**Who and why**
Toy chains want a radio-controlled 1:18 rock crawler car that runs on four track units, for children from eight up. They review their range every year and drop models that come back broken. It should look like an open off-road buggy with a roll cage, a spare wheel and dummy roof lamps.

**Volume**
- 100,000 a year

**Size and mass**
- Within 310 x 190 x 145 mm, steering straight
- At most 800 g with its battery

**Driving**
- 2 to 5 km/h on the level
- Climbs a 30° slope
- Clears a 20 mm stone between its tracks
- Each axle follows the ground through 12 mm of travel, and tilts 10° each way against the body
- Turns within a 1.5 m circle
- 0.3 h of driving on a charge
- Control at 40 m in the open

**Must fit**
- The chains' own pack: 4.8 V, 500 mAh, four AA cells side by side, 57.5 x 50.5 x 14.6 mm, charged outside the car
- Their 2.4 GHz transmitter

**Use and abuse**
- Floors, gravel and short grass, with dust and grit; not water
- A track may jam at full speed, or be knocked sideways, without breaking anything
- A parent can take off a track unit with one screwdriver

**Standards**
- EN 71, ASTM F963 and IEC 62115; the battery opens only with a tool, and the cover keeps its screw

**Maker**
A toy factory with a toolroom, presses, moulding, die casting, painting, printing and assembly lines. Suppliers nearby offer turned and headed parts, springs, rubber, wire forming, motors, packs and circuit boards.

## Design

## What the slope and the jammed track ask

I budget 710 g, or 7.0 N. A 30° slope then needs 7.0 x sin 30° = 3.5 N of pull. The worst abuse is a track that jams at full speed, when the rotor's momentum goes into the gears. With solid gears I estimate 0.5 N m at the axle shaft, still to be tested.

## Choosing the layout

| Question | Chosen | Alternative | Why it loses |
|---|---|---|---|
| Drive | A motor and gearbox on each axle | One such motor in the body, with shafts to both axles | 5.3 N of pull instead of 9.4 N, and the shafts must slide and bend with the axles |
| Turning | Steered front axle | Skid steering | Dragging the tracks sideways takes 0.8 x 7.0 N x 87.5 mm = 0.49 N m; full stall gives 9.4 N x 67.5 mm = 0.63 N m |
| Axle location | Four ball-ended links | A fork hinged across the body | It allows travel but no tilt |
| Track drive | Toothed sprocket | Smooth drum | With 55° of wrap, friction 0.6 and about 2 N of belt tension it passes about 1.1 N; stall gives over 2 N a track |
| Cage | Moulded bars | Welded steel rod | The main rails, 2 x 320 mm of 3.4 mm bar, weigh 46 g in steel and 6 g in ABS, high on the car |

The axles stand 175 mm apart. The pod centres are 130 mm apart in front and 140 mm behind.

## From motor to ground

Each axle has a 130-size motor: 14,000 rpm free, 8 mN m and 2.3 A stalled. Three spur stages, 12:52, 14:24 and 10:28, give 20.8:1. The sprocket turns at 673 rpm and lays 101 mm of belt a turn, so free speed is 4.1 km/h.

With both axles stalled, resistance in the supply and bridges holds each motor to 1.43 A. At 0.9 efficiency a stage, that is 0.076 N m an axle, or 9.4 N together. The slope takes about 0.53 A a motor.

The first cluster runs loose on the 3 mm axle shaft, so the train needs only one extra pin. Nylon meets acetal in every mesh. Two sintered bushes carry the shaft.

In front, a ball and cross pin drives each pod through the kingpin's axis. At 20° of lock its speed varies by 6 % (1/cos 20°). At 0.5 N m its 4.6 mm neck sees 16 x 500 / (π x 4.6³) = 26 MPa. The cored journal behind it needs a test. The 10-tooth pinion would not bear such a jam: 0.5 N m is about 180 N mm there, and near 90 MPa if one tooth takes it all. It is acetal, which yields at about 65 MPa.

So each first cluster has a slip clutch between its wheel and pinion. Two sprung noses in the acetal wheel ride out of notches in the nylon hub at an estimated 42 N mm. That is 42 x 24/14 x 28/10 = 200 N mm at the axle shaft, and 90 x 0.2 / 0.5 = 36 MPa in the 10-tooth pinion. Even at its full 2.3 A the motor gives the clutch only 8 x 52/12 x 0.9 = 31 N mm of those 42, so driving does not slip it. The slip torque needs a test.

## Keeping a soft belt on its teeth

A pod has one sprocket, five pairs of road wheels and a belt with 35 bars. The wheels stretch the belt by 1.5 %, so there is no tensioner. Between its bars it thins from 2.3 to 0.8 mm. Edge lips aside, the web bends (2.3/0.8)³ = 24 times more easily.

The sprocket's pitch at the hinges is 7.04 mm, against 6.72 mm for the stretched belt. The leaving rib therefore takes the drive, and narrow tooth tips let the entering lug in. The belt is moulded on its running outline, so it pulls back toward that position as it runs. I estimate 0.6 N at most, against 2.2 N from the motor.

Each pod rocks 20° each way on a spigot, until a lug meets the end of its notch.

## Steering that gives way

A third motor drives a sector through 25.9:1. Stalled, it gives 0.105 N m at the horn. The 16.5 mm horn and 21 mm knuckle arm make that about 0.13 N m at the kingpins. Scrub needs about 0.8 x 3.5 N x 25 mm = 0.07 N m, and the centring spring at lock 2.1 N x 20 mm = 0.04 N m. The margin is thin.

A knock on a pod would drive the gears backwards. A slip clutch between the two stages lets go at an estimated 0.2 N m on the horn. The receiver ramps the motor up over 0.3 s, so that meeting a stop does not slip it.

## Letting the axles move

The lower links spread toward the axle and the upper ones toward the tub, which holds the axle sideways without another rod. Their balls are shut in at moulding joints. Each shock has 8.5 mm of stroke and closes about half as fast as the axle rises, which gives about 16 mm of travel. Its 0.7 mm wire spring has a rate of 0.33 N/mm.

## Pieces and processes

At this volume moulds suit nearly every piece. They ask for draft, even walls and joints through sockets and shafts.

| Pieces | Material | Process and its demand |
|---|---|---|
| Tub, housings, steering box, cage, interior, trim | ABS | Moulded; mostly 1.5 to 2 mm walls |
| Links, knuckles, pod frames, horn, shock bodies | PA6 | Moulded; tough at pegs and balls |
| Sprockets, road wheels, stubs, pivot balls | Acetal | Moulded; low friction |
| Gears | PA6 and acetal | Moulded; unlike pairs |
| Belts | TPE | Moulded; four tread slides and a free core |
| Spare wheel | PVC | Moulded |
| Side panels, roof, bonnet | Aluminium 5052-H32, 0.8 mm | Stamped flat and painted |
| Axle shafts, wheel pins, shock rods | Steel C10C | Cold headed, zinc plated |
| Springs | Stainless steel 304 | Coiled |
| Receiver board | FR4 | Etched and soldered |

Motors, pack, switch, connectors, bushes, gear pins, insert and screws are bought.

## Power and leads

The pack lies under the tub's deck, in a bay 58.5 mm wide at its narrowest. The hatch's M2 screw has a waisted shank, stays in the hatch and runs in a brass insert.

Both axles stalled draw 2.9 A. If the steering stalls too, the receiver pulses the drives to stay within the 3 A of plugs and switch. An axle that draws over 1 A for 3 s shuts both drives off for 10 s. The motors' leads run in loose loops to the board, gripped where they leave the cases. No plug fits another socket within its lead's reach. The aerial is a 31 mm wire, a quarter wave.

## Building and opening it

Shaft, gears, motor and lower links drop into each lower housing, and the upper half closes over them. The steering box goes on the front axle. The axles join the tub, then come plugs, shocks, interior, cage and panels. The four pods are alike. Each comes off by one cross-head screw, reached through its outer frame.

## Check against the brief

| Target | Verdict |
|---|---|
| 310 x 190 x 145 mm | Met: 274 x 170 x 128 |
| 800 g | 710 g budgeted; to be weighed |
| 2 to 5 km/h | 4.1 free; loaded speed to be tested |
| 30° slope | 9.4 N for 3.5 N; grip and belt drag to be tested |
| 20 mm stone | Met: 25 mm under the gear cases |
| 12 mm travel, 10° tilt | Travel met, about 16 mm; tilt designed for 14°, to be tested |
| 1.5 m circle | 1.2 m by geometry; track slip to be tested |
| 0.3 h | Allows a mean of 0.5 Ah / 0.3 h = 1.67 A; to be tested |
| 40 m control | To be tested |
| Pack | Met: 57.5 x 50.5 x 14.6 mm in a bay of at least 58.5 x 52.8 x 15 |
| Transmitter link | To be tested |
| Jam and side knock | In a jam the second pinion holds by the sum, 36 MPa of 65; both to be tested, drive clutch and stub first |
| Pod off with one screwdriver | Met: one screw a pod, its 3.8 mm head behind a 4.2 mm hole |
| Dust and grit | To be tested; only closed seams and grease keep it out |
| Toy standards | The battery hatch needs a screwdriver, and its 1.7 mm hole keeps the screw's 2 mm thread; that hold and the rest to be tested |
| 100,000 a year | Processes suit it; not costed |

The weak spots still open are the thin steering margin, the belt's preferred position and steering without position feedback. Before release the steering must be tried on gravel: if it stalls, it needs a softer centring spring, and if it doesn't centre once the car rolls, a position sensor. The belt's pull must be measured, and its 0.8 mm hinges thinned if it disturbs the drive.

design.py (build123d, millimetres) builds the pieces and their assembly, and ends with product, the parts list, where each made piece names the folder of its shop programs. Its other words: bodies: what moves as one, the first standing still; joins: how the copies of a body hold; joints: a tree, each at 0 in the pose drawn; stops: copies that meet at the end of a range; loops: pins that close a linkage; couples: gears, screws, belts and cables; springs: their two ends; cables: drawn only; order: each copy with the way it comes from, and how far; show: about six seconds of the product at work; yearly: how many are made in a year; spec: the ratings, loads, sizes and flows of such a product; drives: what moves each axis. Part 1 of 3:

FILE: design.py
"""RC tracked rock crawler, 1:18. The nose points to -x, the left side to -y."""

import math
from functools import cache

from build123d import *


DRAFT = 0.6  # degrees, on moulded walls
WALL = 1.5
LEAD_IN = 0.3  # chamfer of bores and spigots
GATE_FLAT = 2.3  # from a ball's centre to the flat where it is gated
PLAY = 0.3  # on the diameter, where one moulding turns in another
LEAD_D, SUPPLY_D = 1.1, 1.4  # 26 and 24 AWG with their insulation
SIDES = (-1, 1)

# Tapping screws: pilots of 0.8 d, and clearance holes
PILOT_S, PILOT_M, PILOT_L = 1.35, 1.6, 2.1  # for 1.7, 2 and 2.6
CLEAR_S, CLEAR_M, CLEAR_L = 1.9, 2.2, 2.9
BOSS_M, BOSS_L = 4.6, 5.6
FLANGE_D = 6.5  # washer head of the pivot screws

# Axles. Their own frame: x toward the tub, y along the shaft, z up from it
AXLE_X, AXLE_Z = 87.5, 40.5
POD_Y = {"front": 65, "rear": 70}
CASE_Y = 24  # half width of a gear case
CASE_R, CASE_TOP = 17.9, 15.3  # its end drums, and their flat
CASE_LOW = 9  # height between the drums
DRUM_Y = 16.9
CASE_SCREWS = {axle: [(x, side * y) for x, y in (outer, (27.8, 10)) for side in SIDES] for axle, outer in (("front", (-11.5, 26.8)), ("rear", (-11.8, 43)))}
CASE_LUG = 4  # height of the lower half's screw lugs
DOWEL_D, DOWEL_H, DOWEL_PLAY, DOWEL_LUG = 4.2, 1, 0.15, 6.4  # hollow dowels round the screws locate the halves of each gear case
LEAD_Y = -19.5  # where the drive motor's leads leave the case
TUBE_R, SPIGOT_R, JOURNAL_R = 9, 6, 4.2
HEX_AF = 7  # wheel hexagon, 7 mm across flats
SHAFT_D, SHAFT_L = 3, {"front": 68, "rear": 116}
SHAFT_END_D, COLLAR_D, COLLAR_T = 2.6, 4.4, 1.2  # the knurled ends pass through gear and bushes; the final gear stops on the collar
BUSH_Y, BUSH_D, BUSH_L, BUSH_FLANGE_D, BUSH_FLANGE = 25, 6, 4, 9, 1.5
BUMPER_X, BUMPER_Y, BUMPER_TOP, BUMPER_LOW = -29.5, 18, 4.5, -8
GUARD_X, GUARD_Y, GUARD_R, GUARD_TOP, GUARD_RIBS = -35.5, 15.5, 13.5, 6, 12
FIN_X, FIN_Y, FIN_TOP = (-9.7, -4.7), 18, 15.3
STEP_X, STEP_Y, STEP_TOP = -15, 12.5, 10.8  # the step behind the rear axle's fin
STUD_PITCH = 6.8  # the five studs on bumper and fin

# 130 motor with the stock 9 mm shaft; the cases have room for 9.5
MOTOR_D, MOTOR_FLATS, MOTOR_L, MOTOR_CAP = 20.1, 15.1, 25, 5
MOTOR_BOSS_D, MOTOR_BOSS, MOTOR_SHAFT_D, MOTOR_SHAFT, MOTOR_TAB = 6.1, 1.5, 2, 9, 6.6
PINION_W, STEER_PINION_GAP = 3.5, 1.9

# Gears
MODULE, SHIFT, BACKLASH = 0.5, 0.3, 0.1
PINION_Z, STEER_PINION_Z = 12, 8
FIRST_Z, SECOND_Z, FINAL_Z = (52, 14), (24, 10), 28  # wheel and pinion of each cluster
STEER_Z, SECTOR_Z = (46, 8), 36
DRIVE_RATIO = FIRST_Z[0] / PINION_Z * SECOND_Z[0] / FIRST_Z[1] * FINAL_Z / SECOND_Z[1]  # 20.8
STEER_RATIO = STEER_Z[0] / STEER_PINION_Z * SECTOR_Z / STEER_Z[1]  # 25.9
MOTOR_X, MOTOR_FACE = MODULE * (PINION_Z + FIRST_Z[0]) / 2, 13
SECOND_X = -MODULE * (FIRST_Z[1] + SECOND_Z[0]) / 2
FIRST_Y = (12.3, 19, 22, 22.3)  # pinion, wheel and hub along the shaft
SECOND_Y = (5.5, 12.6, 15.3, 15.6)
FINAL_Y = (6.2, 12)
GEAR_PIN_D, DRIVE_PIN_Y, DRIVE_PIN_L = 2, 3.3, 14

# Steering, in the front axle's frame
KINGPIN_Y, KINGPIN_D, KNUCKLE_R, ARM_L, LOCK = 41, 4, 11.5, 21, 20
YOKE_Z, YOKE_W, NECK_Y = 12, 9.2, 33.5
ARM_W, ARM_T, ARM_POST = 6, 3.6, 8.3
BOX_Z = 27  # seam of the steering box, and the level of its three shafts
BOX_X, BOX_Y, NOSE_X, NOSE_Y, BOX_TOP = (-16, 10), (-21.8, 24), -26.3, 1.8, 9.2
BOX_SCREWS = [CASE_SCREWS["front"][0], (13.2, -17), (13.2, 17)]
BOX_EAR, BOX_POST, RIDGE_X = 2, 6, -12  # the cover's two rear screws stand on posts
STEER_FACE, STEER_Y = 2, -10  # the motor
IDLER_Y = STEER_Y + MODULE * (STEER_PINION_Z + STEER_Z[0]) / 2
HORN_Y = IDLER_Y + MODULE * (STEER_Z[1] + SECTOR_Z) / 2
IDLER_X = (-0.6, 4.3, 7.3, 7.6)
# Slip clutches save the teeth of steering and drive: a cluster's wheel drives its hub by two sprung noses
CLUTCH_D, CLUTCH_PLAY, CLUTCH_SHOULDER, CLUTCH_RIM_R = 6, 0.1, 0.5, 9.3  # the hub, what it stands out ahead of the wheel, and the inside of the wheel's rim
CLUTCH_NOTCHES, NOTCH_DEPTH, NOSE_R, NOSE_PRELOAD = 14, 0.45, 0.25, 0.04  # the flanks of notches and noses stand at 45 degrees
LEAF_Y, LEAF_T, LEAF_FILLET = 3.2, 0.8, 0.6  # the two leaves that carry the noses
DRIVE_RIM_R, DRIVE_LEAF_T = 10.8, 0.95  # the drive's larger wheels have longer leaves, thickened to the same stiffness
SHOE_X, SHOE_W, SPOKE_W = 2.5, 4.4, 2.2  # two spokes widen into the shoes that centre the wheel on the hub
SECTOR_X, SECTOR_SHAFT_D, SECTOR_FLATS, SECTOR_TIP = (-0.6, 3.3), 4.6, 3.4, -19.8
SECTOR_TAPER, SECTOR_PLAY = 0.5, 0.12  # its two bearings follow the shaft's draft
SECTOR_ROOM = 0.4  # ahead of its teeth, where they swing up into the cover's hump
STEER_PIN_X, STEER_PIN_D, STEER_PIN_L, BOX_LEAD_Y, BOX_LEAD_Z = -3, 1.5, 12, -13, -9.25
IDLER_ROOM = MODULE * (STEER_Z[0] + 3) / 2  # radius of the room for the cluster's wheel
BOX_SEAM_X = -9
HORN_L, HORN_X, HORN_BOSS = 16.5, -22, (-23.5, -18.2)
TIE_X, TIE_W, TIE_T, TIE_PEG = -23.8, 7.6, 2.2, 4.2
TIE_PEG_END, TIE_FLANGE_D = -TIE_T / 2 - 0.3, 5.8  # a washer-head screw keeps the bar on each peg
CENTRING_D, CENTRING_WIRE, CENTRING_L, CENTRING_FREE, CENTRING_COILS = 5, 0.35, 18, 36, 16  # 1.5 N centred, 2.1 N at lock
CENTRING_PEG = (4.5, 3.2)  # length and width of the peg in each of its ends

# Suspension, in an axle's frame
LINK_BALL, LINK_NECK, SOCKET_OUT, LINK_SLOT = 5.4, 2.8, 8.2, 3.6
SOCKET_D = LINK_BALL + PLAY
LINK_H, LINK_T, LINK_HOLE_PITCH = 6.4, 3.2, 5.6
TUB_BALL_X, TUB_BALL_Y, TUB_BALL_Z = 33.5, 19, 61
LOWER_BALL = (20.5, 31.5, 5)
LOWER_TUB_BALL = (AXLE_X - TUB_BALL_X, TUB_BALL_Y, TUB_BALL_Z - AXLE_Z)
LINK_L = math.dist(LOWER_BALL, LOWER_TUB_BALL)
DECK_Z = 76  # the tub's deck, with the upper links' sockets
UPPER_BALL = (17, 6.5, 16.5)
UPPER_TUB_Y = 11.5  # the upper links spread toward the tub, the lower ones toward the axle: that holds the axle sideways
UPPER_RUN = math.sqrt(LINK_L**2 - (DECK_Z - AXLE_Z - UPPER_BALL[2]) ** 2 - (UPPER_TUB_Y - UPPER_BALL[1]) ** 2)
UPPER_TUB_BALL = (UPPER_BALL[0] + UPPER_RUN, UPPER_TUB_Y, DECK_Z - AXLE_Z)
RETAINER_X, RETAINER_H, RETAINER_SEAT = AXLE_X - UPPER_TUB_BALL[0], 4.2, 2
RETAINER_SCREWS = (-3.7, 3.7)  # in the tub
TOWER_X, TOWER_Y, TOWER_Z = 47, 25, 88  # upper shock eye, in the car's frame
SHOCK_FOOT = (11.3, 30.5, 10.2)
SHOCK_HEAD = (AXLE_X - TOWER_X, TOWER_Y, TOWER_Z - AXLE_Z)
SHOCK_L = math.dist(SHOCK_FOOT, SHOCK_HEAD)
PIVOT_D, PIVOT_L, PIVOT_NECK = 5.8, 4.8, 4.2
EYE_D, EYE_W = 9, 2.6
SEAT_Z, FOOT_TOP, BARREL_Z, CAP_Z, CAP_SCREW_Z = 8.3, 14, (21, 41), (33, 43.3), 38.3  # along a shock, from its lower eye
BARREL_D, BARREL_GUIDE, CAP_D = 7.4, 3, 10
ROD_D, ROD_HEAD_D, ROD_HEAD, ROD_Z = 2, 4.4, 1.2, (7, 25.5)
SHOCK_BUMP, SHOCK_DROOP = BARREL_Z[0] - FOOT_TOP, ROD_Z[1] - BARREL_Z[0] - BARREL_GUIDE
SPRING_D, SPRING_WIRE, SPRING_FREE, SPRING_COILS = 9.6, 0.7, 27.5, 9
SPRING_L = CAP_Z[0] - SEAT_Z

# Track pods. Their own frame: x along the car, y up, z outward along the sprocket's axis
BELT_W, BELT_T, TREAD_H, BARS = 30, 2.3, 2.3, 35
BELT_BOW = 45  # radius to which the belt bows between a lower wheel and an end wheel
# The belt (Shore 60A) is moulded on its running outline. Between its bars it is thinned from inside to a hinge,
# so that 0.6 N at most draws it off that outline, against 2.2 N from the motor
BELT_WEB, BELT_LIP = 0.8, 0.6  # the hinges, and the lip that closes them at each edge
BELT_STRETCH = 0.8  # the ribs between the hinges are drawn so far into the wheels, which stretch the belt by 1.5 %
RIB_T, RIB_FLANK, LUG_W, LUG_H = 3, 11, 7.2, 2.3  # the sprocket drives on the ribs; a lug on each runs between the wheels
SPROCKET_R, SPROCKET_W, SPROCKET_TEETH = 16.4, 16, 15  # the hinges lie on the tips of its teeth; pitched wider than the belt, it drives the leaving rib
GROOVE_ROOT, GROOVE_MOUTH = 2.4, 6.8  # its teeth taper to narrow tips, which the entering lugs clear
WHEEL_D, WHEEL_IN, WHEEL_W, WHEEL_HUB, WHEEL_WEB = 17.5, 4, 9.5, 7.6, (5.4, 7)
WHEEL_PITCH, WHEEL_DROP = 18.5, AXLE_Z - WHEEL_D / 2 - BELT_T - TREAD_H
END_WHEEL = (36, -12)
WHEELS = [(-END_WHEEL[0], END_WHEEL[1]), *[(k * WHEEL_PITCH, -WHEEL_DROP) for k in (-1, 0, 1)], END_WHEEL]
PIN_D, PIN_HEAD_D, PIN_HEAD, PIN_L = 2, 3.6, 1, 2 * (WHEEL_IN + WHEEL_HUB)
DISC_D, DISC_Z, WING_X, WING_Y = 22.6, (12.4, 14), 18, (-12.6, -6)
FRAME_T, FRAME_SCREW, FRAME_BOSS, WING_FOOT = 1.8, (24.2, -9.3), 8.5, 21
HUB_IN, HUB_WEB = 8.3, 1  # the sprocket's hub
SHOULDER = DISC_Z[1] + 0.3  # from a pod's middle to the face that it rocks on
STOP_R, STOP_ARC, STOP_L, POD_SWING = (7.9, 10.9), 44, 2.4, 20  # the lug that ends a pod's swing

# Tub and what it holds
TUB_X, TUB_Y, TUB_Z, TUB_WALL = 28.5, 37, (56, 87.5), 1.9
DECK_T, DECK_X, DECK_Y = 2, 40.8, 23.3
TOWER_PLATE = (16.2, 19)
PACK_L, PACK_W, PACK_T, PACK_Z = 50.5, 57.5, 14.6, 59.1  # four AA cells side by side
PACK_RIB_Y = 29.6  # the bay takes four sleeved AA cells of the largest IEC size, 14.5 across
HATCH_Z, HATCH_SCREW_Y, HATCH_TAB_X, HATCH_TAB_Z = (57.1, 59), -31.9, 14, (57.7, 59)
CAPTIVE_D, CAPTIVE_L, CAPTIVE_THREAD, CAPTIVE_WAIST = 2, 10, 3.6, 1.5  # the hatch's screw
INSERT_D, INSERT_L, INSERT_Z = 3, 4, HATCH_Z[1] + 4  # sunk so far that the screw's thread comes clear of it behind the hatch
PLATE_T, PLATE_SCREW_Y = 1.8, 11
SWITCH_X, SWITCH_L, SWITCH_W, SWITCH_H, SWITCH_TRAVEL, SWITCH_PITCH, SWITCH_LEVER = 32, 12.7, 6.9, 8, 4, 4.7, 5
SIDE_SCREW_X, SIDE_SCREW_Z, SIDE_FACE = 14, 81.5, 37.2
COVER_SCREW = (23, 33)
BOARD_X, BOARD_Y, BOARD_Z, BOARD_T = 18, (-29, 23), 78.6, 1.6
BOARD_SCREWS = [(13.5, -24.5), (-14, 19.5)]
JST = {"XH": (2.5, 6.1, 9.2, 7, 0.64), "PH": (2, 4.8, 6.25, 6, 0.5)}  # side entry: pitch, height, pins to mouth, body and pin
PLUG_OUT = 2  # what a plug stands out of its socket
SOCKETS = {  # series, pins, middle of the pins, and the way that the mouth faces. No plug fits another socket that its lead can reach
    "front motor": ("PH", 2, JST["PH"][2] - BOARD_X, -13, 180),
    "steering motor": ("PH", 3, JST["PH"][2] - BOARD_X, -4, 180),
    "rear motor": ("PH", 2, BOARD_X - JST["PH"][2], 7, 0),
    "switch": ("XH", 3, BOARD_X - JST["XH"][2], -SWITCH_PITCH / 2, 0),
    "battery": ("XH", 2, 10.9, BOARD_Y[1] - JST["XH"][2], 90),
}
AERIAL_AT, AERIAL_L = (-15.5, -26.5), 31  # a quarter wave at 2.4 GHz
GAP_Y, LINE_PLUG_X, LINE_PLUG = 32.1, -9, (17, 5, 7)  # the pack's plug lies in the gap beside it, and comes out with it on slack leads
PLUG_WAY = (8.2, 5.4)  # the holes through which the supply's plugs pass the deck
SLIT_Y = 29.7  # beside one of them a slit grips the pack's lead
END_RIB_Y = (27, 32)
COVER_X, SEAT_Y, SHELF_Z, SPEAKER = (-38, 42), 18, 92, (27.5, 19.5)
WHEEL_AT = (-23, -SEAT_Y, 96)

# Cage: the nodes of its right side
BAR_D, BRACE_D, PEG_D, PEG_L = 3.4, 3, 1.5, 2.2
NODE = {
    "nose": (-75, 24.5, 93.5), "cowl": (-38.5, 39.4, 97), "roof front": (-21.7, 35.3, 116.4), "roof rear": (20.2, 35.3, 116.4),
    "tail bend": (73, 24.2, 103.3), "tail top": (76, 23.5, 100), "tail belt": (76, 23.5, 96.5), "tail low": (76, 23.5, 89.5),
    "tail foot": (76, 23.5, 85), "pillar foot": (16.4, 39.4, 97.3), "belt end": (42.5, 39.4, 97.5), "rear low": (38.6, 38.9, 85.6),
    "chin": (-69.5, 26.8, 88.8), "knee": (-55, 32.7, 88.8), "shin": (-48.5, 36.2, 81), "front low": (-35, 38.9, 80.5),
    "sill front": (-32.5, 38.9, 73), "sill rear": (33, 38.9, 70.5),
}
SKIRT = [(-33.2, 73), (-29.7, 57.5), (28.2, 57.5), (33.5, 70.5), (37, 85), (-35, 85)]
SKIRT_T = 1.6
PANEL_T, PANEL_Y = 0.8, 41.2
SIDE_PANEL = [(-41.2, 98.7), (-34.2, 73), (34.6, 69.8), (44, 98.7)]
SIDE_PANEL_SCREWS = [(-38.1, 96.2), (-32.2, 75.4), (32.7, 72.4), (40.7, 96.3)]
ROOF_X, ROOF_Y, ROOF_Z = (-22.5, 22.5), 36.3, 118.2
ROOF_SCREW, LAMP_SCREW = (18.3, 31), (-19.6, 19)
BONNET_SLOPE = math.degrees(math.atan2(NODE["cowl"][2] - NODE["nose"][2], NODE["cowl"][0] - NODE["nose"][0]))
BONNET = Pos(NODE["nose"][0], 0, NODE["nose"][2]) * Rot(0, -BONNET_SLOPE, 0) * Pos(0, 0, BAR_D / 2 + 0.1)
BONNET_X, BONNET_Y = (-1, 35), (25.4, 39.6)
BONNET_SCREWS = [(2.2, 23.4), (32.6, 36)]
LIGHT_X, LIGHT_Y, LIGHT_H, LAMP_PITCH = (-25, -16.5), 35, 8.5, 11.4
SPARE_D, SPARE_H, SPARE_TILT, SPARE_GROOVES = 46, 15, 15, 20
SPARE_SEAM, SPARE_SWEEP = 6.5, 30  # the seam round the tread, and the slant of its grooves
SPARE = Pos(46.5, 0, 97.5) * Rot(0, SPARE_TILT, 0)
CARRIER_X, CARRIER_Y, CARRIER_LOW = 42.5, 25.2, 96.5
SPINE_W, SPINE_T, SPINE_L = 9, 3.1, 32.5  # under the spare


# ---- Features, for use inside BuildPart

def outline(points, radius=0):
    with BuildSketch() as sketch:
        Polygon(*points, align=None)
        if radius:
            fillet(sketch.vertices(), radius)
    return sketch.face()


def drafted(face, z0, z1, draft=DRAFT, mode=Mode.ADD, at=Location()):
    """Extrudes an outline from z0 to z1. It narrows toward z1."""
    face, rise = face if face.normal_at().Z > 0 else -face, Vector(0, 0, abs(z1 - z0))
    solid = Solid.extrude_taper(face, rise, draft) if draft else Solid.extrude(face, rise)
    add(at * Pos(0, 0, z0) * (solid if z1 > z0 else solid.mirror(Plane.XY)), mode=mode)


def pad(x, y, z0, z1, radius=0, draft=DRAFT, mode=Mode.ADD, at=Location()):
    """A drafted block between two x and two y."""
    (x0, x1), (y0, y1) = sorted(x), sorted(y)
    drafted(outline([(x0, y0), (x1, y0), (x1, y1), (x0, y1)], radius), z0, z1, draft, mode, at)


def rod(start, end, d, draft=0, mode=Mode.ADD):
    """A round bar or hole. With draft it narrows toward its end."""
    run = Vector(end) - Vector(start)
    plane, less = Plane(start, z_dir=run), run.length * math.tan(math.radians(draft))
    add(Solid.make_cone(d / 2, d / 2 - less, run.length, plane) if draft else Solid.make_cylinder(d / 2, run.length, plane), mode=mode)


def boss(x, y, d, z0, z1, draft=DRAFT, mode=Mode.ADD):
    rod((x, y, z0), (x, y, z1), d, draft, mode)


def hole(x, y, d, z0, z1, draft=0):
    rod((x, y, z0), (x, y, z1), d, draft, Mode.SUBTRACT)


def lead_in(d, z, inward):
    """Chamfers the mouth of a bore on the z axis; inward is the way that the bore runs."""
    rod((0, 0, z), (0, 0, z + inward * 2 * LEAD_IN), d + 2 * LEAD_IN, 45, Mode.SUBTRACT)


def ball(at, d, mode=Mode.ADD):
    with Locations(at):
        Sphere(d / 2, rotation=(0, 0, 37), mode=mode)


def turned(points, mode=Mode.ADD, at=Location(), radii=None):
    """Revolves (r, z) points about z. radii: a radius for each corner that is rounded, by its number."""
    with BuildSketch() as section:
        Polygon(*points, align=None)
        for k, radius in (radii or {}).items():
            fillet(section.vertices().sort_by_distance((*points[k], 0))[0], radius)
    add(at * Solid.revolve(Plane.XZ * section.face(), 360, Axis.Z), mode=mode)


def across(face, y0, y1, mode=Mode.ADD, at=Location()):
    """Extrudes an (x, z) outline above z = 0 from y0 to y1. Both ends lean in by the draft."""
    (y0, y1), box = sorted((y0, y1)), face.bounding_box()
    top = box.max.Y + 1
    lean = top * math.tan(math.radians(DRAFT))
    prism = Solid.extrude(Plane.XZ.offset(1 - y0) * face, (0, y1 - y0 + 2, 0))
    ends = Plane.YZ.offset(box.min.X - 1) * outline([(y0, 0), (y1, 0), (y1 - lean, top), (y0 + lean, top)])
    add(at * (prism & Solid.extrude(ends, (box.size.X + 2, 0, 0))), mode=mode)


def arch(x0, x1, top, radius=0):
    """An (x, z) outline with drafted sides and round shoulders."""
    lean = top * math.tan(math.radians(DRAFT))
    with BuildSketch() as sketch:
        Polygon((x0, 0), (x1, 0), (x1 - lean, top), (x0 + lean, top), align=None)
        if radius:
            fillet(sketch.vertices().group_by(Axis.Y)[-1], radius)
    return sketch.face()


def vault(x, radius, half=None, top=None):
    """Half a disc, with drafted flats at its sides or a flat on top."""
    half = half or radius + 1
    with BuildSketch() as sketch:
        with Locations((x, 0)):
            Circle(radius)
        add(arch(x - half, x + half, top or radius + 1), mode=Mode.INTERSECT)
    return sketch.face()


def link_slot(at, toward, z0, z1, reach=6):
    """The mouth of a ball socket, in which the link's neck swings."""
    heading = math.degrees(math.atan2(toward[1] - at[1], toward[0] - at[0]))
    mouth = outline([(0.8, -LINK_SLOT / 2), (reach, -LINK_SLOT / 2 - 0.8), (reach, LINK_SLOT / 2 + 0.8), (0.8, LINK_SLOT / 2)])
    drafted(mouth, z0, z1, mode=Mode.SUBTRACT, at=Pos(at[0], at[1]) * Rot(0, 0, heading))


def sided(point, side):
    return (point[0], side * point[1], *point[2:])


ALONG_Y, ALONG_X = Rot(-90, 0, 0), Location(Plane.YZ)  # z turned onto y, and onto x
CUT = Mode.SUBTRACT


# ---- Track pods

def belt_line(offset):
    """The belt's course round sprocket and wheels, so far outside the wheels, clockwise from the top."""
    r, end, low = WHEEL_D / 2, Vector(WHEELS[4]), Vector(WHEELS[3])
    bow = (end + low) / 2 + Vector(0, 0, 1).cross(end - low).normalized() * math.sqrt((BELT_BOW - r) ** 2 - (end - low).length ** 2 / 4)
    half = [((0, 0), SPROCKET_R + BELT_WEB - BELT_T), (WHEELS[4], r), ((bow.X, bow.Y), BELT_BOW), (WHEELS[3], r)]
    rolls = half + [((-x, y), r) for (x, y), r in half[::-1]]
    normals = [math.pi / 2]
    for (a, ra), (b, rb) in zip(rolls, rolls[1:]):
        turn = math.atan2(b[1] - a[1], b[0] - a[0]) + math.acos(round((ra - rb) / math.dist(a, b), 9))
        normals.append(normals[-1] - (normals[-1] - turn) % math.tau)
    normals.append(normals[0] - math.tau)
    edges = []
    for ((x, y), r), a, b in zip(rolls, normals, normals[1:]):
        arc = [Vector(x + (r + offset) * math.cos(t), y + (r + offset) * math.sin(t)) for t in (a, (a + b) / 2, b)]
        edges += [Edge.make_line(edges[-1] @ 1, arc[0])] if edges and (edges[-1] @ 1 - arc[0]).length > 0.01 else []
        edges.append(Edge.make_three_point_arc(*arc))
    return edges


def belt_stations():
    """A frame at each tread bar: x along the belt, y across it, z outward from the middle of its hinges."""
    edges = belt_line(BELT_T - BELT_WEB / 2)
    pitch, frames = sum(e.length for e in edges) / BARS, []
    for k in range(BARS):
        left = k * pitch
        for edge in edges:
            if left <= edge.length:
                break
            left -= edge.length
        way = edge % (left / edge.length)
        frames.append(Location(Plane(edge @ (left / edge.length), x_dir=way, z_dir=(-way.Y, way.X, 0))))
    return frames


@cache
def tread_bar(pattern):
    """A low slat with staggered blocks: the long ones carry studs, the set-off ones hook round."""  # three patterns in turn
    blocks = [[(-14, -8.5, 0), (-5, 5, 0), (9, 13, 0)], [(-14, -12, 0), (-9, -1, 0), (2.5, 8, 0), (9, 13.5, 0.9)], [(-14, -12, 0), (-10, -6, 0.9), (-3, 5.5, 0), (9.5, 13.5, -0.9)]]
    skin, rib = BELT_WEB / 2, BELT_WEB / 2 - BELT_T - BELT_STRETCH
    with BuildPart() as bar:
        pad((-RIB_T / 2, RIB_T / 2), (0.3 - BELT_W / 2, BELT_W / 2 - 0.3), skin - 0.3, skin + 0.6, draft=20)
        for y0, y1, x in blocks[pattern]:
            studs = int((y1 - y0) / 2) if y1 - y0 > 7 else 0
            pad((x - 1.25, x + 1.25), (y0, y1), skin - 0.35, skin + TREAD_H - (0.6 if studs else 0), draft=12)
            for k in range(studs):
                boss(x, y0 + (k + 0.5) * (y1 - y0) / studs, 1.4, skin + TREAD_H - 0.8, skin + TREAD_H, draft=15)
        pad((-RIB_T / 2, RIB_T / 2), (0.1 - BELT_W / 2, BELT_W / 2 - 0.1), -0.25, rib - LUG_H, draft=RIB_FLANK)
        for side in SIDES:  # leaves the lug in the rib's middle
            pad((-RIB_T, RIB_T), (side * (LUG_W / 2 - 0.3), side * BELT_W), rib - LUG_H, rib, draft=7, mode=CUT)
    return bar.part


@cache
def make_belt():
    with BuildPart() as belt:
        with BuildSketch():
            add(Face(Wire(belt_line(BELT_T))))
            add(Face(Wire(belt_line(0))), mode=CUT)
        extrude(amount=BELT_W / 2, both=True)
        extrude(Face(Wire(belt_line(BELT_T - BELT_WEB))), BELT_W / 2 - BELT_LIP, both=True, mode=CUT)
        add([place * tread_bar(k % 3) for k, place in enumerate(belt_stations())])
    return belt.part


@cache
def make_sprocket():
    root = SPROCKET_R + BELT_WEB - BELT_T - BELT_STRETCH - LUG_H - 0.3
    groove = outline([(root, -GROOVE_ROOT / 2), (SPROCKET_R + 0.3, -GROOVE_MOUTH / 2), (SPROCKET_R + 0.3, GROOVE_MOUTH / 2), (root, GROOVE_ROOT / 2)])
    with BuildSketch() as socket:
        RegularPolygon(HEX_AF / 2 + 0.05, 6, major_radius=False)
    with BuildPart() as sprocket:
        for side in SIDES:
            boss(0, 0, 2 * SPROCKET_R, 0, side * SPROCKET_W / 2)
        for side in SIDES:
            with PolarLocations(0, SPROCKET_TEETH, 90):
                drafted(groove, side * SPROCKET_W / 2, 0, mode=CUT)
            hole(0, 0, 2 * root - 4, side * SPROCKET_W / 2, side * HUB_WEB, DRAFT)
        boss(0, 0, 2 * SPIGOT_R + 2, 0, -HUB_IN)
        drafted(socket.face(), -HUB_IN, -HUB_WEB, mode=CUT)
        lead_in(HEX_AF + 1, -HUB_IN, 1)
        boss(0, 0, 8.1, 0, DISC_Z[0] - 0.4)  # journal in the outer frame
        hole(0, 0, 4.6, DISC_Z[0], HUB_WEB, DRAFT)
        hole(0, 0, CLEAR_M, -HUB_WEB, HUB_WEB)
    return sprocket.part


@cache
def make_road_wheel():
    r, mid = WHEEL_D / 2, sum(WHEEL_WEB) / 2
    with BuildSketch() as windows:
        Circle(r - 1.45)
        Circle(3.4, mode=CUT)
        with PolarLocations(r / 2, 5, 90):
            Rectangle(r, 2.6, mode=CUT)
        fillet(windows.vertices(), 0.5)
    with BuildPart() as wheel:
        turned([(0, 0), (2.4, 0), (2.5, WHEEL_WEB[0]), (r - 1.4, WHEEL_WEB[0]), (r - 1.3, 0), (r - 0.07, 0), (r, mid), (r - 0.04, WHEEL_W),
                (r - 1.25, WHEEL_W), (r - 1.4, WHEEL_WEB[1]), (2.7, WHEEL_WEB[1]), (2.5, WHEEL_HUB), (0, WHEEL_HUB)])
        extrude(windows.sketch, WHEEL_W, mode=CUT)
        hole(0, 0, PIN_D - 0.05, 0, WHEEL_W)
        lead_in(PIN_D, 0, 1)
    return wheel.part


def headed_pin(d, length, head_d, head):
    """From the point at z = 0 to the head's top, as (r, z)."""
    return [(0, 0), (d / 2 - 0.2, 0), (d / 2, 0.4), (d / 2, length), (head_d / 2, length), (head_d / 2, length + head - 0.4), (head_d / 2 - 0.5, length + head), (0, length + head)]


WHEEL_PIN = headed_pin(PIN_D, PIN_L, PIN_HEAD_D, PIN_HEAD)
SHOCK_ROD = headed_pin(ROD_D, ROD_Z[1] - ROD_Z[0], ROD_HEAD_D, ROD_HEAD)


@cache
def make_wheel_pin():
    with BuildPart() as pin:
        turned(WHEEL_PIN)
    return pin.part


def wing_plan():
    """The disc and its two wings, seen along the axle."""
    with BuildSketch() as plan:
        Circle(DISC_D / 2)
        Polygon((7, -7), (WING_X, WING_Y[0]), (WING_X, WING_Y[1]), (9, 1), align=None)
        mirror(about=Plane.YZ)
    return plan.face()


def pod_frame():
    """What both halves of a pod's frame have: the band that carries the wheels, the wings and the disc."""
    (sx, sy), (ex, ey), top = FRAME_SCREW, END_WHEEL, DISC_Z[1] - 0.4
    half = [(WHEEL_PITCH + 2, -WHEEL_DROP - 4.5), (ex + 5.5, ey - 0.7), (ex + 1.7, ey + 4.5), (WING_FOOT, sy + 3.4), (WING_FOOT, -SPROCKET_R - 1.4)]
    with BuildPart() as frame:
        drafted(outline(half + [(-x, y) for x, y in half[::-1]], 2), 0, FRAME_T, 0)
        for x, y in WHEELS:
            boss(x, y, 5.6, 0, WHEEL_IN - 0.2)
            hole(x, y, PIN_D + 0.25, WHEEL_IN, 0, DRAFT)
        drafted(wing_plan(), DISC_Z[0] - 0.4, top, 0)
        boss(0, 0, DISC_D, top, DISC_Z[1], 0)
        for side in SIDES:
            slope = [(WING_X, top), (WING_X, top - 3.4), (WING_FOOT - 0.1, FRAME_BOSS - 1.8), (WING_FOOT, 0), (sx - 0.9, 0), (sx - 1, FRAME_BOSS - 0.6)]
            across(outline([(side * x, z) for x, z in slope]), *WING_Y)
            groove = [(WING_X + 0.2, top + 1), (WING_X + 0.2, top - 1.6), (sx - 0.5, FRAME_BOSS - 2.5), (sx - 0.5, top + 1)]
            for y in (-WING_Y[1] + 0.9, -WING_Y[0] - 2.85):  # leave three ribs
                drafted(outline([(side * x, z) for x, z in groove]), y, y + 1.95, 0, CUT, Rot(90, 0, 0))
            boss(side * sx, sy, 6.2, 0, FRAME_BOSS)
    return frame.part


FRAME_PEGS = [(side * WHEEL_PITCH / 2, -21) for side in SIDES]


@cache
def make_outer_frame():
    with BuildSketch() as grooves:
        with PolarLocations(0, 8):
            with Locations((DISC_D / 2, -1.1), (DISC_D / 2, 1.1)):
                Rectangle(DISC_D - 6.4, 0.8)
        Circle(DISC_D / 2 + 0.05, mode=Mode.INTERSECT)
    with BuildPart() as frame:
        add(pod_frame())
        extrude(Plane.XY.offset(DISC_Z[1]) * grooves.sketch, -0.7, mode=CUT)
        boss(0, 0, 11, DISC_Z[0], SPROCKET_W / 2 + 0.4)  # bearing for the sprocket's journal
        hole(0, 0, 8.3, SPROCKET_W / 2, DISC_Z[0], DRAFT)
        lead_in(8.3, SPROCKET_W / 2 + 0.4, 1)
        hole(0, 0, 4.2, DISC_Z[0], DISC_Z[1])  # the way to the hub screw
        for side in SIDES:
            hole(side * FRAME_SCREW[0], FRAME_SCREW[1], PILOT_M, 0, FRAME_BOSS - 1.5, DRAFT)
        for x, y in FRAME_PEGS:
            boss(x, y, 2, 0, -1.6, 5)
    return frame.part


def stop_arc(inner, outer, arc):
    """A piece of a ring below the axle, seen along the axle."""
    reach = outer + 1
    half = reach * math.tan(math.radians(arc / 2))
    with BuildSketch() as ring:
        Circle(outer)
        Circle(inner, mode=CUT)
        Polygon((0, 0), (-half, -reach), (half, -reach), align=None, mode=Mode.INTERSECT)
    return ring.face()


@cache
def make_inner_frame():
    with BuildPart() as frame:
        add(pod_frame())
        boss(0, 0, 2 * SPIGOT_R + 3.4, DISC_Z[0], HUB_IN + 0.3)  # rocks on the spigot
        hole(0, 0, 2 * SPIGOT_R + 0.4, HUB_IN, DISC_Z[1], DRAFT)
        drafted(stop_arc(*STOP_R, STOP_ARC), DISC_Z[1], DISC_Z[1] + STOP_L, 0)
        for side in SIDES:
            hole(side * FRAME_SCREW[0], FRAME_SCREW[1], 4.2, DISC_Z[1], 2, DRAFT)
            hole(side * FRAME_SCREW[0], FRAME_SCREW[1], CLEAR_M, 0, 2)
        for x, y in FRAME_PEGS:
            hole(x, y, 2.15, 0, FRAME_T)
    return frame.part


def stop_notch():
    """The gap in which a pod's lug swings."""
    return stop_arc(STOP_R[0] - 0.4, KNUCKLE_R + 3, STOP_ARC + 2 * POD_SWING)


# ---- Gears and shafts

def gear_outline(teeth, wheel):
    """Involute teeth of 20 degrees. A pinion has a tooth on the x axis, a wheel a gap. The steering's slim pinions leave all the backlash to their wheels."""
    thinned = {STEER_PINION_Z: 0, STEER_Z[0]: BACKLASH, SECTOR_Z: BACKLASH}.get(teeth, BACKLASH / 2)
    shift, pitch, angle = -SHIFT if wheel else SHIFT, MODULE * teeth / 2, math.radians(20)
    base, tip, root = pitch * math.cos(angle), pitch + MODULE * (1 + shift), pitch - MODULE * (1.25 - shift)
    involute = lambda r: math.sqrt(max((r / base) ** 2 - 1, 0)) - math.acos(min(base / r, 1))
    half = lambda r: (MODULE * (math.pi / 2 + 2 * shift * math.tan(angle)) - thinned) / (2 * pitch) + involute(pitch) - involute(r)
    at = lambda r, a: Vector(r * math.cos(a), r * math.sin(a))
    low, step, edges = max(base, root), math.tau / teeth, []
    flank = [low, (low + tip) / 2, tip]
    for k in range(teeth):
        a = (k + wheel / 2) * step
        edges.append(Edge.make_three_point_arc(*[at(r, a - half(r)) for r in flank]))
        edges.append(Edge.make_line(at(tip, a - half(tip)), at(tip, a + half(tip))))
        edges.append(Edge.make_three_point_arc(*[at(r, a + half(r)) for r in flank[::-1]]))
        gap = [at(low, a + half(low)), at(root, a + half(low)), at(root, a + step - half(low)), at(low, a + step - half(low))]
        edges += [Edge.make_line(p, q) for p, q in zip(gap, gap[1:]) if (p - q).length > 1e-6]
    return Face(Wire(edges))


def cluster(teeth, levels, bore):
    """A pinion from z = 0, then a wheel, then a thrust hub."""
    pinion, wheel, hub = (z - levels[0] for z in levels[1:])
    with BuildPart() as gear:
        extrude(gear_outline(teeth[1], False), pinion)
        extrude(Plane.XY.offset(pinion) * gear_outline(teeth[0], True), wheel - pinion)
        boss(0, 0, bore + 2.4, wheel, hub, 0)
        hole(0, 0, bore, 0, hub)
        hole(0, 0, bore + 0.4, hub, pinion, DRAFT)  # it runs on the length of its pinion
        lead_in(bore - 0.2, 0, 1)
    return gear.part


@cache
def make_pinion(teeth):
    with BuildPart() as gear:
        extrude(gear_outline(teeth, False), PINION_W)
        hole(0, 0, MOTOR_SHAFT_D - 0.05, 0, PINION_W)  # pressed on the shaft's knurl
        lead_in(MOTOR_SHAFT_D - 0.2, 0, 1)
    return gear.part


@cache
def make_first_cluster():
    return clutch_cluster(FIRST_Z[1], FIRST_Y, SHAFT_D + 0.15)


@cache
def make_second_cluster():
    return cluster(SECOND_Z, SECOND_Y, GEAR_PIN_D + 0.15)


def clutch_cluster(teeth, levels, bore):
    """A pinion from z = 0, then the clutch's notched hub, then a thrust hub that the wheel's noses pass."""
    seat, end, hub = (z - levels[0] for z in levels[1:])
    pinion, mouth = seat - CLUTCH_SHOULDER, NOTCH_DEPTH + 0.1
    with BuildSketch() as notches:
        with PolarLocations(CLUTCH_D / 2 - NOTCH_DEPTH, CLUTCH_NOTCHES, 90):
            Polygon((0, 0), (mouth, -mouth), (mouth, mouth), align=None)
    with BuildPart() as gear:
        extrude(gear_outline(teeth, False), pinion)
        boss(0, 0, CLUTCH_D, pinion, end - LEAD_IN, 0)
        boss(0, 0, CLUTCH_D, end - LEAD_IN, end, 30)
        extrude(Plane.XY.offset(seat) * notches.sketch, end - seat, mode=CUT)
        boss(0, 0, min(bore + 2.4, CLUTCH_D - 2 * NOTCH_DEPTH - 0.1), end, hub, 0)
        hole(0, 0, bore, 0, hub)
        hole(0, 0, bore + 0.4, hub, seat, DRAFT)  # it runs on the length of its pinion
        lead_in(bore - 0.2, 0, 1)
    return gear.part


@cache
def make_steering_cluster():
    return clutch_cluster(STEER_Z[1], IDLER_X, STEER_PIN_D + 0.1)


def clutch_wheel(teeth, width, rim, leaf_t):
    """A cluster's wheel, whose noses ride out of the hub's notches when it slips."""
    point = CLUTCH_D / 2 - NOTCH_DEPTH - NOSE_PRELOAD
    with BuildSketch() as leaf:
        with Locations((0, LEAF_Y + leaf_t / 2)):
            Rectangle(2 * rim, leaf_t)
        Polygon((0, point), (LEAF_Y - point, LEAF_Y), (point - LEAF_Y, LEAF_Y), align=None)
        fillet(leaf.vertices().sort_by_distance((0, 0, 0))[1:3], LEAF_FILLET)
        fillet(leaf.vertices().sort_by(Axis.Y)[0], NOSE_R)
    with BuildSketch() as windows:
        Circle(rim)
        with PolarLocations(0, 2):
            Polygon((SHOE_X, -SHOE_W / 2), (rim + 0.1, -SPOKE_W / 2), (rim + 0.1, SPOKE_W / 2), (SHOE_X, SHOE_W / 2), align=None, mode=CUT)
        Circle((CLUTCH_D + CLUTCH_PLAY) / 2)
        with PolarLocations(0, 2):
            add(leaf.sketch, mode=CUT)
        fillet(windows.vertices().filter_by(lambda corner: abs(corner.X) > CLUTCH_D), LEAF_FILLET)
    with BuildPart() as gear:
        extrude(gear_outline(teeth, True), width)
        extrude(windows.sketch, width, mode=CUT)
    return gear.part


@cache
def make_clutch_gear():
    """The steering cluster's wheel. It slips at 0.2 N m on the horn."""
    return clutch_wheel(STEER_Z[0], IDLER_X[2] - IDLER_X[1], CLUTCH_RIM_R, LEAF_T)


@cache
def make_drive_clutch_gear():
    """The first cluster's wheel. It slips at 0.2 N m on the axle shaft."""
    return clutch_wheel(FIRST_Z[0], FIRST_Y[2] - FIRST_Y[1], DRIVE_RIM_R, DRIVE_LEAF_T)


@cache
def make_final_gear():
    width = FINAL_Y[1] - FINAL_Y[0]
    with BuildPart() as gear:
        extrude(gear_outline(FINAL_Z, True), width)
        turned([(3.2, width), (3.3, 2.5), (4.7, 2.5), (4.8, width)], CUT)
        hole(0, 0, SHAFT_D - 0.06, 0, width)
        lead_in(SHAFT_D, 0, 1)
    return gear.part


@cache
def make_sector():
    """The last steering gear, with its shaft toward -z and two flats for the horn."""
    width, tip = SECTOR_X[1] - SECTOR_X[0], SECTOR_TIP - SECTOR_X[0]
    with BuildSketch() as plan:
        add(gear_outline(SECTOR_Z, True))
        Polygon((2, 0), (-8, 6.3), (-12, 0), (-8, -6.3), align=None, mode=Mode.INTERSECT)
        Circle(3.6)
    with BuildPart() as sector:
        extrude(plan.sketch, width)
        boss(0, 0, SECTOR_SHAFT_D + 0.2, 0, tip, SECTOR_TAPER)
        for side in SIDES:
            pad((side * SECTOR_FLATS / 2, side * 3), (-3, 3), tip, tip + 3, draft=0, mode=CUT)
        hole(0, 0, PILOT_M, tip, tip + 6)
        hole(0, 0, 2.6, width, tip + 7.5, DRAFT)
    return sector.part


HEX_END_Y = POD_Y["rear"] - SHOULDER - 5.5  # its collar lies behind the tube's end wall
CUP_Y = BUSH_Y + BUSH_FLANGE + 0.2
SHAFT_STEP = {"front": CUP_Y, "rear": HEX_END_Y}  # the end fittings stop on these
STUB_BALL, STUB_FLAT, STUB_NECK, STUB_PIN, STUB_REACH, CUP_R = 7, 3, 4.6, 3, 5.5, 6


def shaft_profile(axle):
    """Stepped down at both ends, as (r, z)."""
    r, end, step, tip = SHAFT_D / 2, SHAFT_L[axle] / 2, SHAFT_STEP[axle], SHAFT_END_D / 2
    half = [(r, step), (tip, step + 0.35), (tip, end - 0.5), (tip - 0.3, end), (0, end)]
    seat = FINAL_Y[0]
    ring = [(r, seat - COLLAR_T - 0.4), (COLLAR_D / 2, seat - COLLAR_T), (COLLAR_D / 2, seat), (r, seat)]
    return [(x, -z) for x, z in half[::-1]] + ring + half


@cache
def make_axle_shaft(axle):
    with BuildPart() as shaft:
        turned(shaft_profile(axle))
    return shaft.part


def wheel_hexagon(root, sunk=0):
    """Drives the sprocket; root is the pod's middle less the hub's length. sunk: how far it starts inside its journal."""
    with BuildSketch() as section:
        RegularPolygon(HEX_AF / 2 - 0.05, 6, major_radius=False)
    drafted(section.face(), root - sunk, root + HUB_IN - HUB_WEB)


@cache
def make_hex_end():
    root, end = POD_Y["rear"] - HUB_IN - HEX_END_Y, POD_Y["rear"] - HUB_WEB - HEX_END_Y
    with BuildPart() as fitting:
        turned([(0, 0), (5.3, 0), (5.3, 1.3), (JOURNAL_R + 0.05, 1.3), (JOURNAL_R - 0.05, root), (0, root)])
        wheel_hexagon(root)
        hole(0, 0, SHAFT_END_D - 0.06, 0, SHAFT_L["rear"] / 2 - HEX_END_Y + 0.3)
        lead_in(SHAFT_END_D, 0, 1)
        hole(0, 0, PILOT_M, end, end - 9)
    return fitting.part


@cache
def make_drive_cup():
    seat, mouth = SHAFT_L["front"] / 2 + 0.3 - CUP_Y, KINGPIN_Y + 2.5 - CUP_Y
    with BuildPart() as cup:
        turned([(0, 0), (3.4, 0), (3.5, seat - 0.4), (CUP_R, seat + 2.2), (CUP_R - 0.1, mouth), (0, mouth)])
        hole(0, 0, SHAFT_END_D - 0.06, 0, seat)
        lead_in(SHAFT_END_D, 0, 1)
        hole(0, 0, STUB_BALL + 0.35, mouth, seat + 2.5, DRAFT)
        pad((-CUP_R - 1, CUP_R + 1), (-STUB_PIN / 2 - 0.18, STUB_PIN / 2 + 0.18), mouth, mouth - 6.3, mode=CUT)
    return cup.part


@cache
def make_stub_shaft():
    """From its ball on the kingpin's axis out to the wheel hexagon. Pin and neck bear 0.5 N m, what a track jammed at full speed would give without the slip clutch."""
    root, end = POD_Y["front"] - HUB_IN - KINGPIN_Y, POD_Y["front"] - HUB_WEB - KINGPIN_Y
    neck, pin = STUB_NECK / 2, STUB_PIN / 2
    with BuildPart() as stub:
        turned([(0, 0), (neck, 0), (neck, 4.8), (5.2, 5), (5.2, 5.9), (JOURNAL_R, 6), (JOURNAL_R, root - 0.1), (0, root + 0.1)], radii={2: 0.8})
        ball((0, 0, 0), STUB_BALL)
        hole(0, 0, STUB_BALL, -STUB_FLAT, -STUB_BALL)
        for side in SIDES:
            turned([(0, 2), (pin + 0.3, 2), (pin + 0.3, 2.9), (pin, 3.4), (pin, STUB_REACH - LEAD_IN), (pin - LEAD_IN, STUB_REACH), (0, STUB_REACH)], at=Rot(0, side * 90, 0))
            rod((0, side * STUB_BALL, 0), (0, side, 0), 2.2, DRAFT, CUT)  # the ball is cored out
        wheel_hexagon(root, sunk=0.2)
        hole(0, 0, PILOT_M, end, end - 9)
        for side in SIDES:  # the journal is cored out
            pad((-1.7, 1.7), (side * 7.2, side * 12.6), JOURNAL_R + 0.1, 0.9, 0.8, 2, CUT, Rot(side * 90, 0, 0))
    return stub.part


# ---- Axle housings

def yoke_gap(side, mode=CUT):
    """The room under a yoke, in which the knuckle turns."""
    pad((-7, 7), (side * (NECK_Y - 0.6), side * (KINGPIN_Y + 5)), 0, YOKE_Z, mode=mode)


def case_skin(axle):
    """The outside that both halves of a housing share, above its seam."""
    x, y, z = SHOCK_FOOT
    with BuildPart() as skin:
        across(arch(-CASE_R, MOTOR_X, CASE_LOW, 3), -CASE_Y + 0.5, CASE_Y - 0.5)
        across(vault(MOTOR_X, MOTOR_D / 2 + 1.7, MOTOR_FLATS / 2 + 1.75), -CASE_Y, CASE_Y)
        for side in SIDES:
            across(vault(0, CASE_R - 0.1, top=CASE_TOP), side * DRUM_Y, side * CASE_Y)
            if axle == "front":
                across(vault(0, 6.6), side * (CASE_Y - 1), side * NECK_Y)
                pad((-YOKE_W / 2, YOKE_W / 2), (side * (CASE_Y - 1), side * (NECK_Y - 0.2)), 0, CASE_TOP)
                with BuildSketch() as yoke:
                    SlotCenterToCenter(KINGPIN_Y - NECK_Y + 4, YOKE_W - 0.5, rotation=90)
                drafted(yoke.face(), YOKE_Z, CASE_TOP, at=Pos(0, side * (KINGPIN_Y + NECK_Y - 4) / 2))
                yoke_gap(side)
            else:
                face = POD_Y[axle] - SHOULDER
                across(vault(0, TUBE_R), side * (CASE_Y - 1), side * (face - 1.5))
                pad((-TUBE_R - 1.5, TUBE_R + 1.5), (side * (CASE_Y + 6), side * (face - 1.5)), 0, WALL)
                across(vault(0, KNUCKLE_R), side * (face - 2.2), side * face)
                across(vault(0, SPIGOT_R), side * (face - 1), side * (POD_Y[axle] - HUB_IN - 0.3))
    return skin.part

def case_rooms(axle):
    """Cuts the rooms and seats of motor, gears and shaft."""
    inner, bulkhead = CASE_Y - WALL, (MOTOR_FACE + 0.15, MOTOR_FACE + 1.6)
    cradle, back = vault(MOTOR_X, MOTOR_D / 2 + 0.1, MOTOR_FLATS / 2 + 0.15), MOTOR_FACE - MOTOR_L - 0.2
    bay = arch(WALL - CASE_R, MOTOR_X - 5, CASE_LOW - 1.2, 2)
    across(bay, SECOND_Y[0] - 0.2, SECOND_Y[3] + 0.2, CUT)
    across(bay, -DRUM_Y - 2, DRIVE_PIN_Y - 1.2, CUT)
    across(arch(-5.5, MOTOR_X - 5, CASE_LOW - 1.4), 0, FINAL_Y[1], CUT)
    across(cradle, back, bulkhead[0], CUT)
    across(vault(MOTOR_X, MOTOR_D / 2 - 0.5, 4), back - 2, back + 1, CUT)  # between the stops behind the motor
    across(cradle, -inner, back - 1.6, CUT)
    across(cradle, bulkhead[1], inner, CUT)
    for side in SIDES:
        across(vault(0, CASE_R - WALL - 0.1, top=CASE_TOP - 1.4), side * (DRUM_Y + WALL), side * inner, CUT)
        rod((0, side * (inner - 1), 0), (0, side * (BUSH_Y + 1), 0), BUSH_D, mode=CUT)
        if axle == "front":
            rod((0, side * BUSH_Y, 0), (0, side * (NECK_Y + 1), 0), BUSH_FLANGE_D + 0.4, mode=CUT)
            pad((-3, 3), (side * (BUSH_Y + 0.5), side * (NECK_Y - 2)), 0, CASE_TOP - WALL, mode=CUT)
        else:
            across(vault(0, TUBE_R - WALL), side * BUSH_Y, side * (BUSH_Y + BUSH_FLANGE + 0.15), CUT)
            across(vault(0, TUBE_R - WALL), side * (BUSH_Y + 3.2), side * (HEX_END_Y + 1.5), CUT)
            rod((0, side * BUSH_Y, 0), (0, side * (BUSH_Y + 4), 0), SHAFT_D + 2, mode=CUT)
            rod((0, side * HEX_END_Y, 0), (0, side * POD_Y[axle], 0), 2 * JOURNAL_R + PLAY + 0.1, mode=CUT)
    rod((MOTOR_X, MOTOR_FACE, 0), (MOTOR_X, inner - 1, 0), MOTOR_BOSS_D + 0.1, mode=CUT)
    rod((0, FIRST_Y[0], 0), (0, inner - 1, 0), MODULE * (FIRST_Z[1] + 4), mode=CUT)
    rod((SECOND_X, DRIVE_PIN_Y - 0.1, 0), (SECOND_X, DRIVE_PIN_Y + DRIVE_PIN_L + 0.1, 0), GEAR_PIN_D, mode=CUT)
    pad((MOTOR_X + 5, MOTOR_X + 11), (LEAD_Y - 1.6, LEAD_Y + 1.6), 0, LEAD_D / 2, draft=0, mode=CUT)  # the halves grip the leads
    if axle == "front":
        pad((TIE_X - TIE_W / 2 - 0.3, -CASE_R - 0.4), (-BUMPER_Y - 1, BUMPER_Y + 1), 0, TIE_T / 2 + 0.2, draft=0, mode=CUT)
        for side in SIDES:
            hole(0, side * KINGPIN_Y, KINGPIN_D + PLAY, YOKE_Z, CASE_TOP)


def post_plan(side, start):
    """The outline of the arm that carries a lower link's socket."""
    x, y, _ = LOWER_BALL
    with BuildSketch() as plan:
        with Locations((x, side * (start + y) / 2)):
            Rectangle(4.4, y - start)
    return plan.face()


def screw_lugs(axle, height):
    for x, y in CASE_SCREWS[axle]:
        boss(x, y, DOWEL_LUG if x < 0 else BOSS_L + 0.2, 0, height)
        if axle == "front" and x < 0:
            pad((x - 1.5, x + 1.5), (y, math.copysign(CASE_Y - 1, y)), 0, height - 0.3)
        else:
            pad((x, x - math.copysign(4, x)), (y - 1.5, y + 1.5), 0, min(height - 0.3, 4.5))


def dowel(x, y, z0, z1):
    """A spigot round a screw, with its lead-in."""
    shoulder = z1 - math.copysign(LEAD_IN, z1 - z0)
    boss(x, y, DOWEL_D, z0, shoulder, 0)
    boss(x, y, DOWEL_D, shoulder, z1, 30)


def studs(x, z):
    for k in range(-2, 3):
        pad((x - 1.6, x + 1.6), (k * STUD_PITCH - 2.2, k * STUD_PITCH + 2.2), z - 0.2, z + 0.9, 1.3, 0)


@cache
def upper_skin(axle):
    (x, y, z), (ux, uy, uz) = SHOCK_FOOT, UPPER_BALL
    with BuildSketch() as rings:
        SlotCenterToCenter(2 * uy, SOCKET_OUT + 0.2, rotation=90)
    with BuildPart() as skin:
        add(case_skin(axle))
        drafted(rings.face(), 6, uz, at=Pos(ux, 0))
        hole(ux, 0, PILOT_M, uz, uz - 5)
        for side in SIDES:
            ball((ux, side * uy, uz), SOCKET_D, CUT)
            link_slot((ux, side * uy), sided(UPPER_TUB_BALL, side), uz, uz - 2.2)
            across(arch(x - 3, x + 3, z + 2.9, 2.8), side * (CASE_Y - 1), side * (y - PIVOT_L / 2 + 0.1))
            drafted(post_plan(side, CASE_Y - 1), LOWER_BALL[2], LOWER_BALL[2] + 3.9)
            with Locations(sided(LOWER_BALL, side)):
                Sphere(SOCKET_OUT / 2, arc_size1=0, align=(Align.CENTER, Align.CENTER, Align.MIN))
        screw_lugs(axle, 8)
        if axle == "front":
            pad((BUMPER_X, 2 - CASE_R), (-BUMPER_Y, BUMPER_Y), 0, BUMPER_TOP, 1.8)
            studs(BUMPER_X + 2.6, BUMPER_TOP)
            for sx, sy in BOX_SCREWS:
                boss(sx, sy, BOSS_L + 0.1, 6, BOX_Z - BOX_EAR)
                dowel(sx, sy, BOX_Z - BOX_EAR, BOX_Z + DOWEL_H - 0.2)  # through the steering base, into its cover
                hole(sx, sy, PILOT_L + 0.05, BOX_Z + DOWEL_H, 12.5, DRAFT)
                if sx < 0:
                    pad((sx - 1.2, sx + 2), (sy + 1.5, 1 - CASE_Y), 0, 12.5)
            for side in SIDES:  # a flute along each yoke
                pad((-1.6, 1.6), (side * (CASE_Y + 2), side * (KINGPIN_Y - 4.5)), CASE_TOP, CASE_TOP - 0.5, 1, 10, CUT)
        else:
            pad(FIN_X, (-FIN_Y, FIN_Y), CASE_LOW - 1, FIN_TOP - 0.3)
            studs(sum(FIN_X) / 2, FIN_TOP - 0.3)
            pad((STEP_X, FIN_X[0] + 1), (-STEP_Y, STEP_Y), CASE_LOW - 1, STEP_TOP, 0.8)
            for gy in (-uy, 0, uy):  # gussets on the retainer's post
                across(outline([(ux - 8.6, 0), (ux - 3, 0), (ux - 3, uz - 0.5), (ux - 8.6, CASE_LOW - 0.3)]), gy - 0.7, gy + 0.7)
            for side in SIDES:  # a rib along each tube
                pad((FIN_X[1] - 0.6, FIN_X[1] + 0.9), (side * (CASE_Y - 1), side * (POD_Y[axle] - SHOULDER - 2)), 6, TUBE_R + 1.2)
    return skin.part


@cache
def make_upper_housing(axle):
    x, y, z = SHOCK_FOOT
    with BuildPart() as half:
        add(upper_skin(axle))
        case_rooms(axle)
        for side in SIDES:
            ball(sided(LOWER_BALL, side), SOCKET_D, CUT)
            link_slot(sided(LOWER_BALL, side), sided(LOWER_TUB_BALL, side), LOWER_BALL[2], LOWER_BALL[2] + 4.5)
            pad((x - 1.2, x + 1.7), (side * CASE_Y, side * (CASE_Y + 2)), 0, z - 3, mode=CUT)
            rod((x, side * (CASE_Y - 2.5), z), (x, side * y, z), PILOT_L, mode=CUT)
        for sx, sy in CASE_SCREWS[axle]:
            if sx < 0:
                dowel(sx, sy, 0, -DOWEL_H)
            hole(sx, sy, PILOT_L + 0.05, -DOWEL_H, 6.8, DRAFT)
        if axle == "front":
            pad((TIE_X - CENTRING_D / 2 - 0.2, TIE_X + CENTRING_D / 2 + 1.5), (-CENTRING_L / 2, CENTRING_L / 2), 0, CENTRING_D / 2 + 0.3, draft=0, mode=CUT)
        else:
            pad((FIN_X[0] + WALL, FIN_X[1] - WALL), (-DRUM_Y + 0.5, 1.5), 5, FIN_TOP - 2, mode=CUT)
            pad((STEP_X + WALL, FIN_X[0]), (WALL - STEP_Y, 1.5), 5, STEP_TOP - WALL, mode=CUT)
    return half.part


def guard_outline(inset):
    """The front guard, seen from the side, upside down."""
    with BuildSketch() as side:
        with Locations((GUARD_X + GUARD_R, 0)):
            Circle(GUARD_R - inset)
        add(arch(GUARD_X - 1, -CASE_R + 0.5 + inset / 2, GUARD_R + 1), mode=Mode.INTERSECT)
    return side.face()


@cache
def lower_skin(axle):
    """Drawn upside down, like the upper half."""
    with BuildPart() as skin:
        add(case_skin(axle))
        screw_lugs(axle, CASE_LUG)
        for side in SIDES:
            x, y, z = sided(LOWER_BALL, side)
            for end, start in ((7, CASE_Y - 1), (-z, CASE_Y + 0.2)):
                boss(x, y, SOCKET_OUT + 0.1, 0, end)
                drafted(post_plan(side, start), 0, end)
            hole(x, y, 5, 7, SOCKET_D / 2 + WALL - z, DRAFT)
            if axle == "rear":
                drafted(stop_notch(), POD_Y[axle] - SHOULDER + 0.2, POD_Y[axle] - SHOULDER - STOP_L, 0, CUT, Rot(0, 0, 90 - 90 * side) * ALONG_Y)
        if axle == "front":
            pad((BUMPER_X, 2 - CASE_R), (-BUMPER_Y, BUMPER_Y), 0, -BUMPER_LOW, 1.8)
            across(guard_outline(1.6), -GUARD_Y, GUARD_Y)
            pad((GUARD_X + 1.6, GUARD_X + 3.4), (-GUARD_Y, GUARD_Y), 0, -GUARD_TOP)  # its lip stands above the seam
            for k in range(GUARD_RIBS):
                y = (k - (GUARD_RIBS - 1) / 2) * (2 * GUARD_Y - 1.8) / (GUARD_RIBS - 1)
                across(guard_outline(0), y - 0.7, y + 0.7)
                pad((GUARD_X, GUARD_X + 2.5), (y - 0.7, y + 0.7), 0, 0.4 - GUARD_TOP)
    return skin.part


@cache
def make_lower_housing(axle):
    with BuildPart() as half:
        add(lower_skin(axle))
        case_rooms(axle)
        for side in SIDES:
            x, y, z = sided(LOWER_BALL, side)
            ball((x, y, -z), SOCKET_D, CUT)
            link_slot((x, y), sided(LOWER_TUB_BALL, side), -z, 2.6 - z)
        for sx, sy in CASE_SCREWS[axle]:
            hole(sx, sy, CLEAR_L, 0, CASE_LUG, DRAFT)
            if sx < 0:
                hole(sx, sy, DOWEL_D + DOWEL_PLAY, 0, DOWEL_H + 0.2)
        if axle == "front":  # the centring spring lies on a rib between two pockets
            pad((TIE_X - CENTRING_D / 2 - 0.2, TIE_X + CENTRING_D / 2 + 1.5), (-CENTRING_L / 2, CENTRING_L / 2), 0, CENTRING_D / 2 + 0.3, draft=0, mode=CUT)
            for x, deep in (((TIE_X - 4.1, TIE_X - 0.2), 7.5), ((TIE_X + 1.3, TIE_X + 4.3), 10)):
                pad(x, (-CENTRING_L / 2, CENTRING_L / 2), 0, deep, mode=CUT)
            pad((GUARD_X + 3.6, BUMPER_X), (WALL - GUARD_Y, GUARD_Y - WALL), 0, 3.5, mode=CUT)
            for side in SIDES:
                pad((TIE_X - 4.1, TIE_X + 4.3), (side * (CENTRING_L / 2 + WALL), side * (BUMPER_Y - WALL)), 0, -BUMPER_LOW - WALL, mode=CUT)
        mirror(about=Plane.XY, mode=Mode.REPLACE)
    return half.part
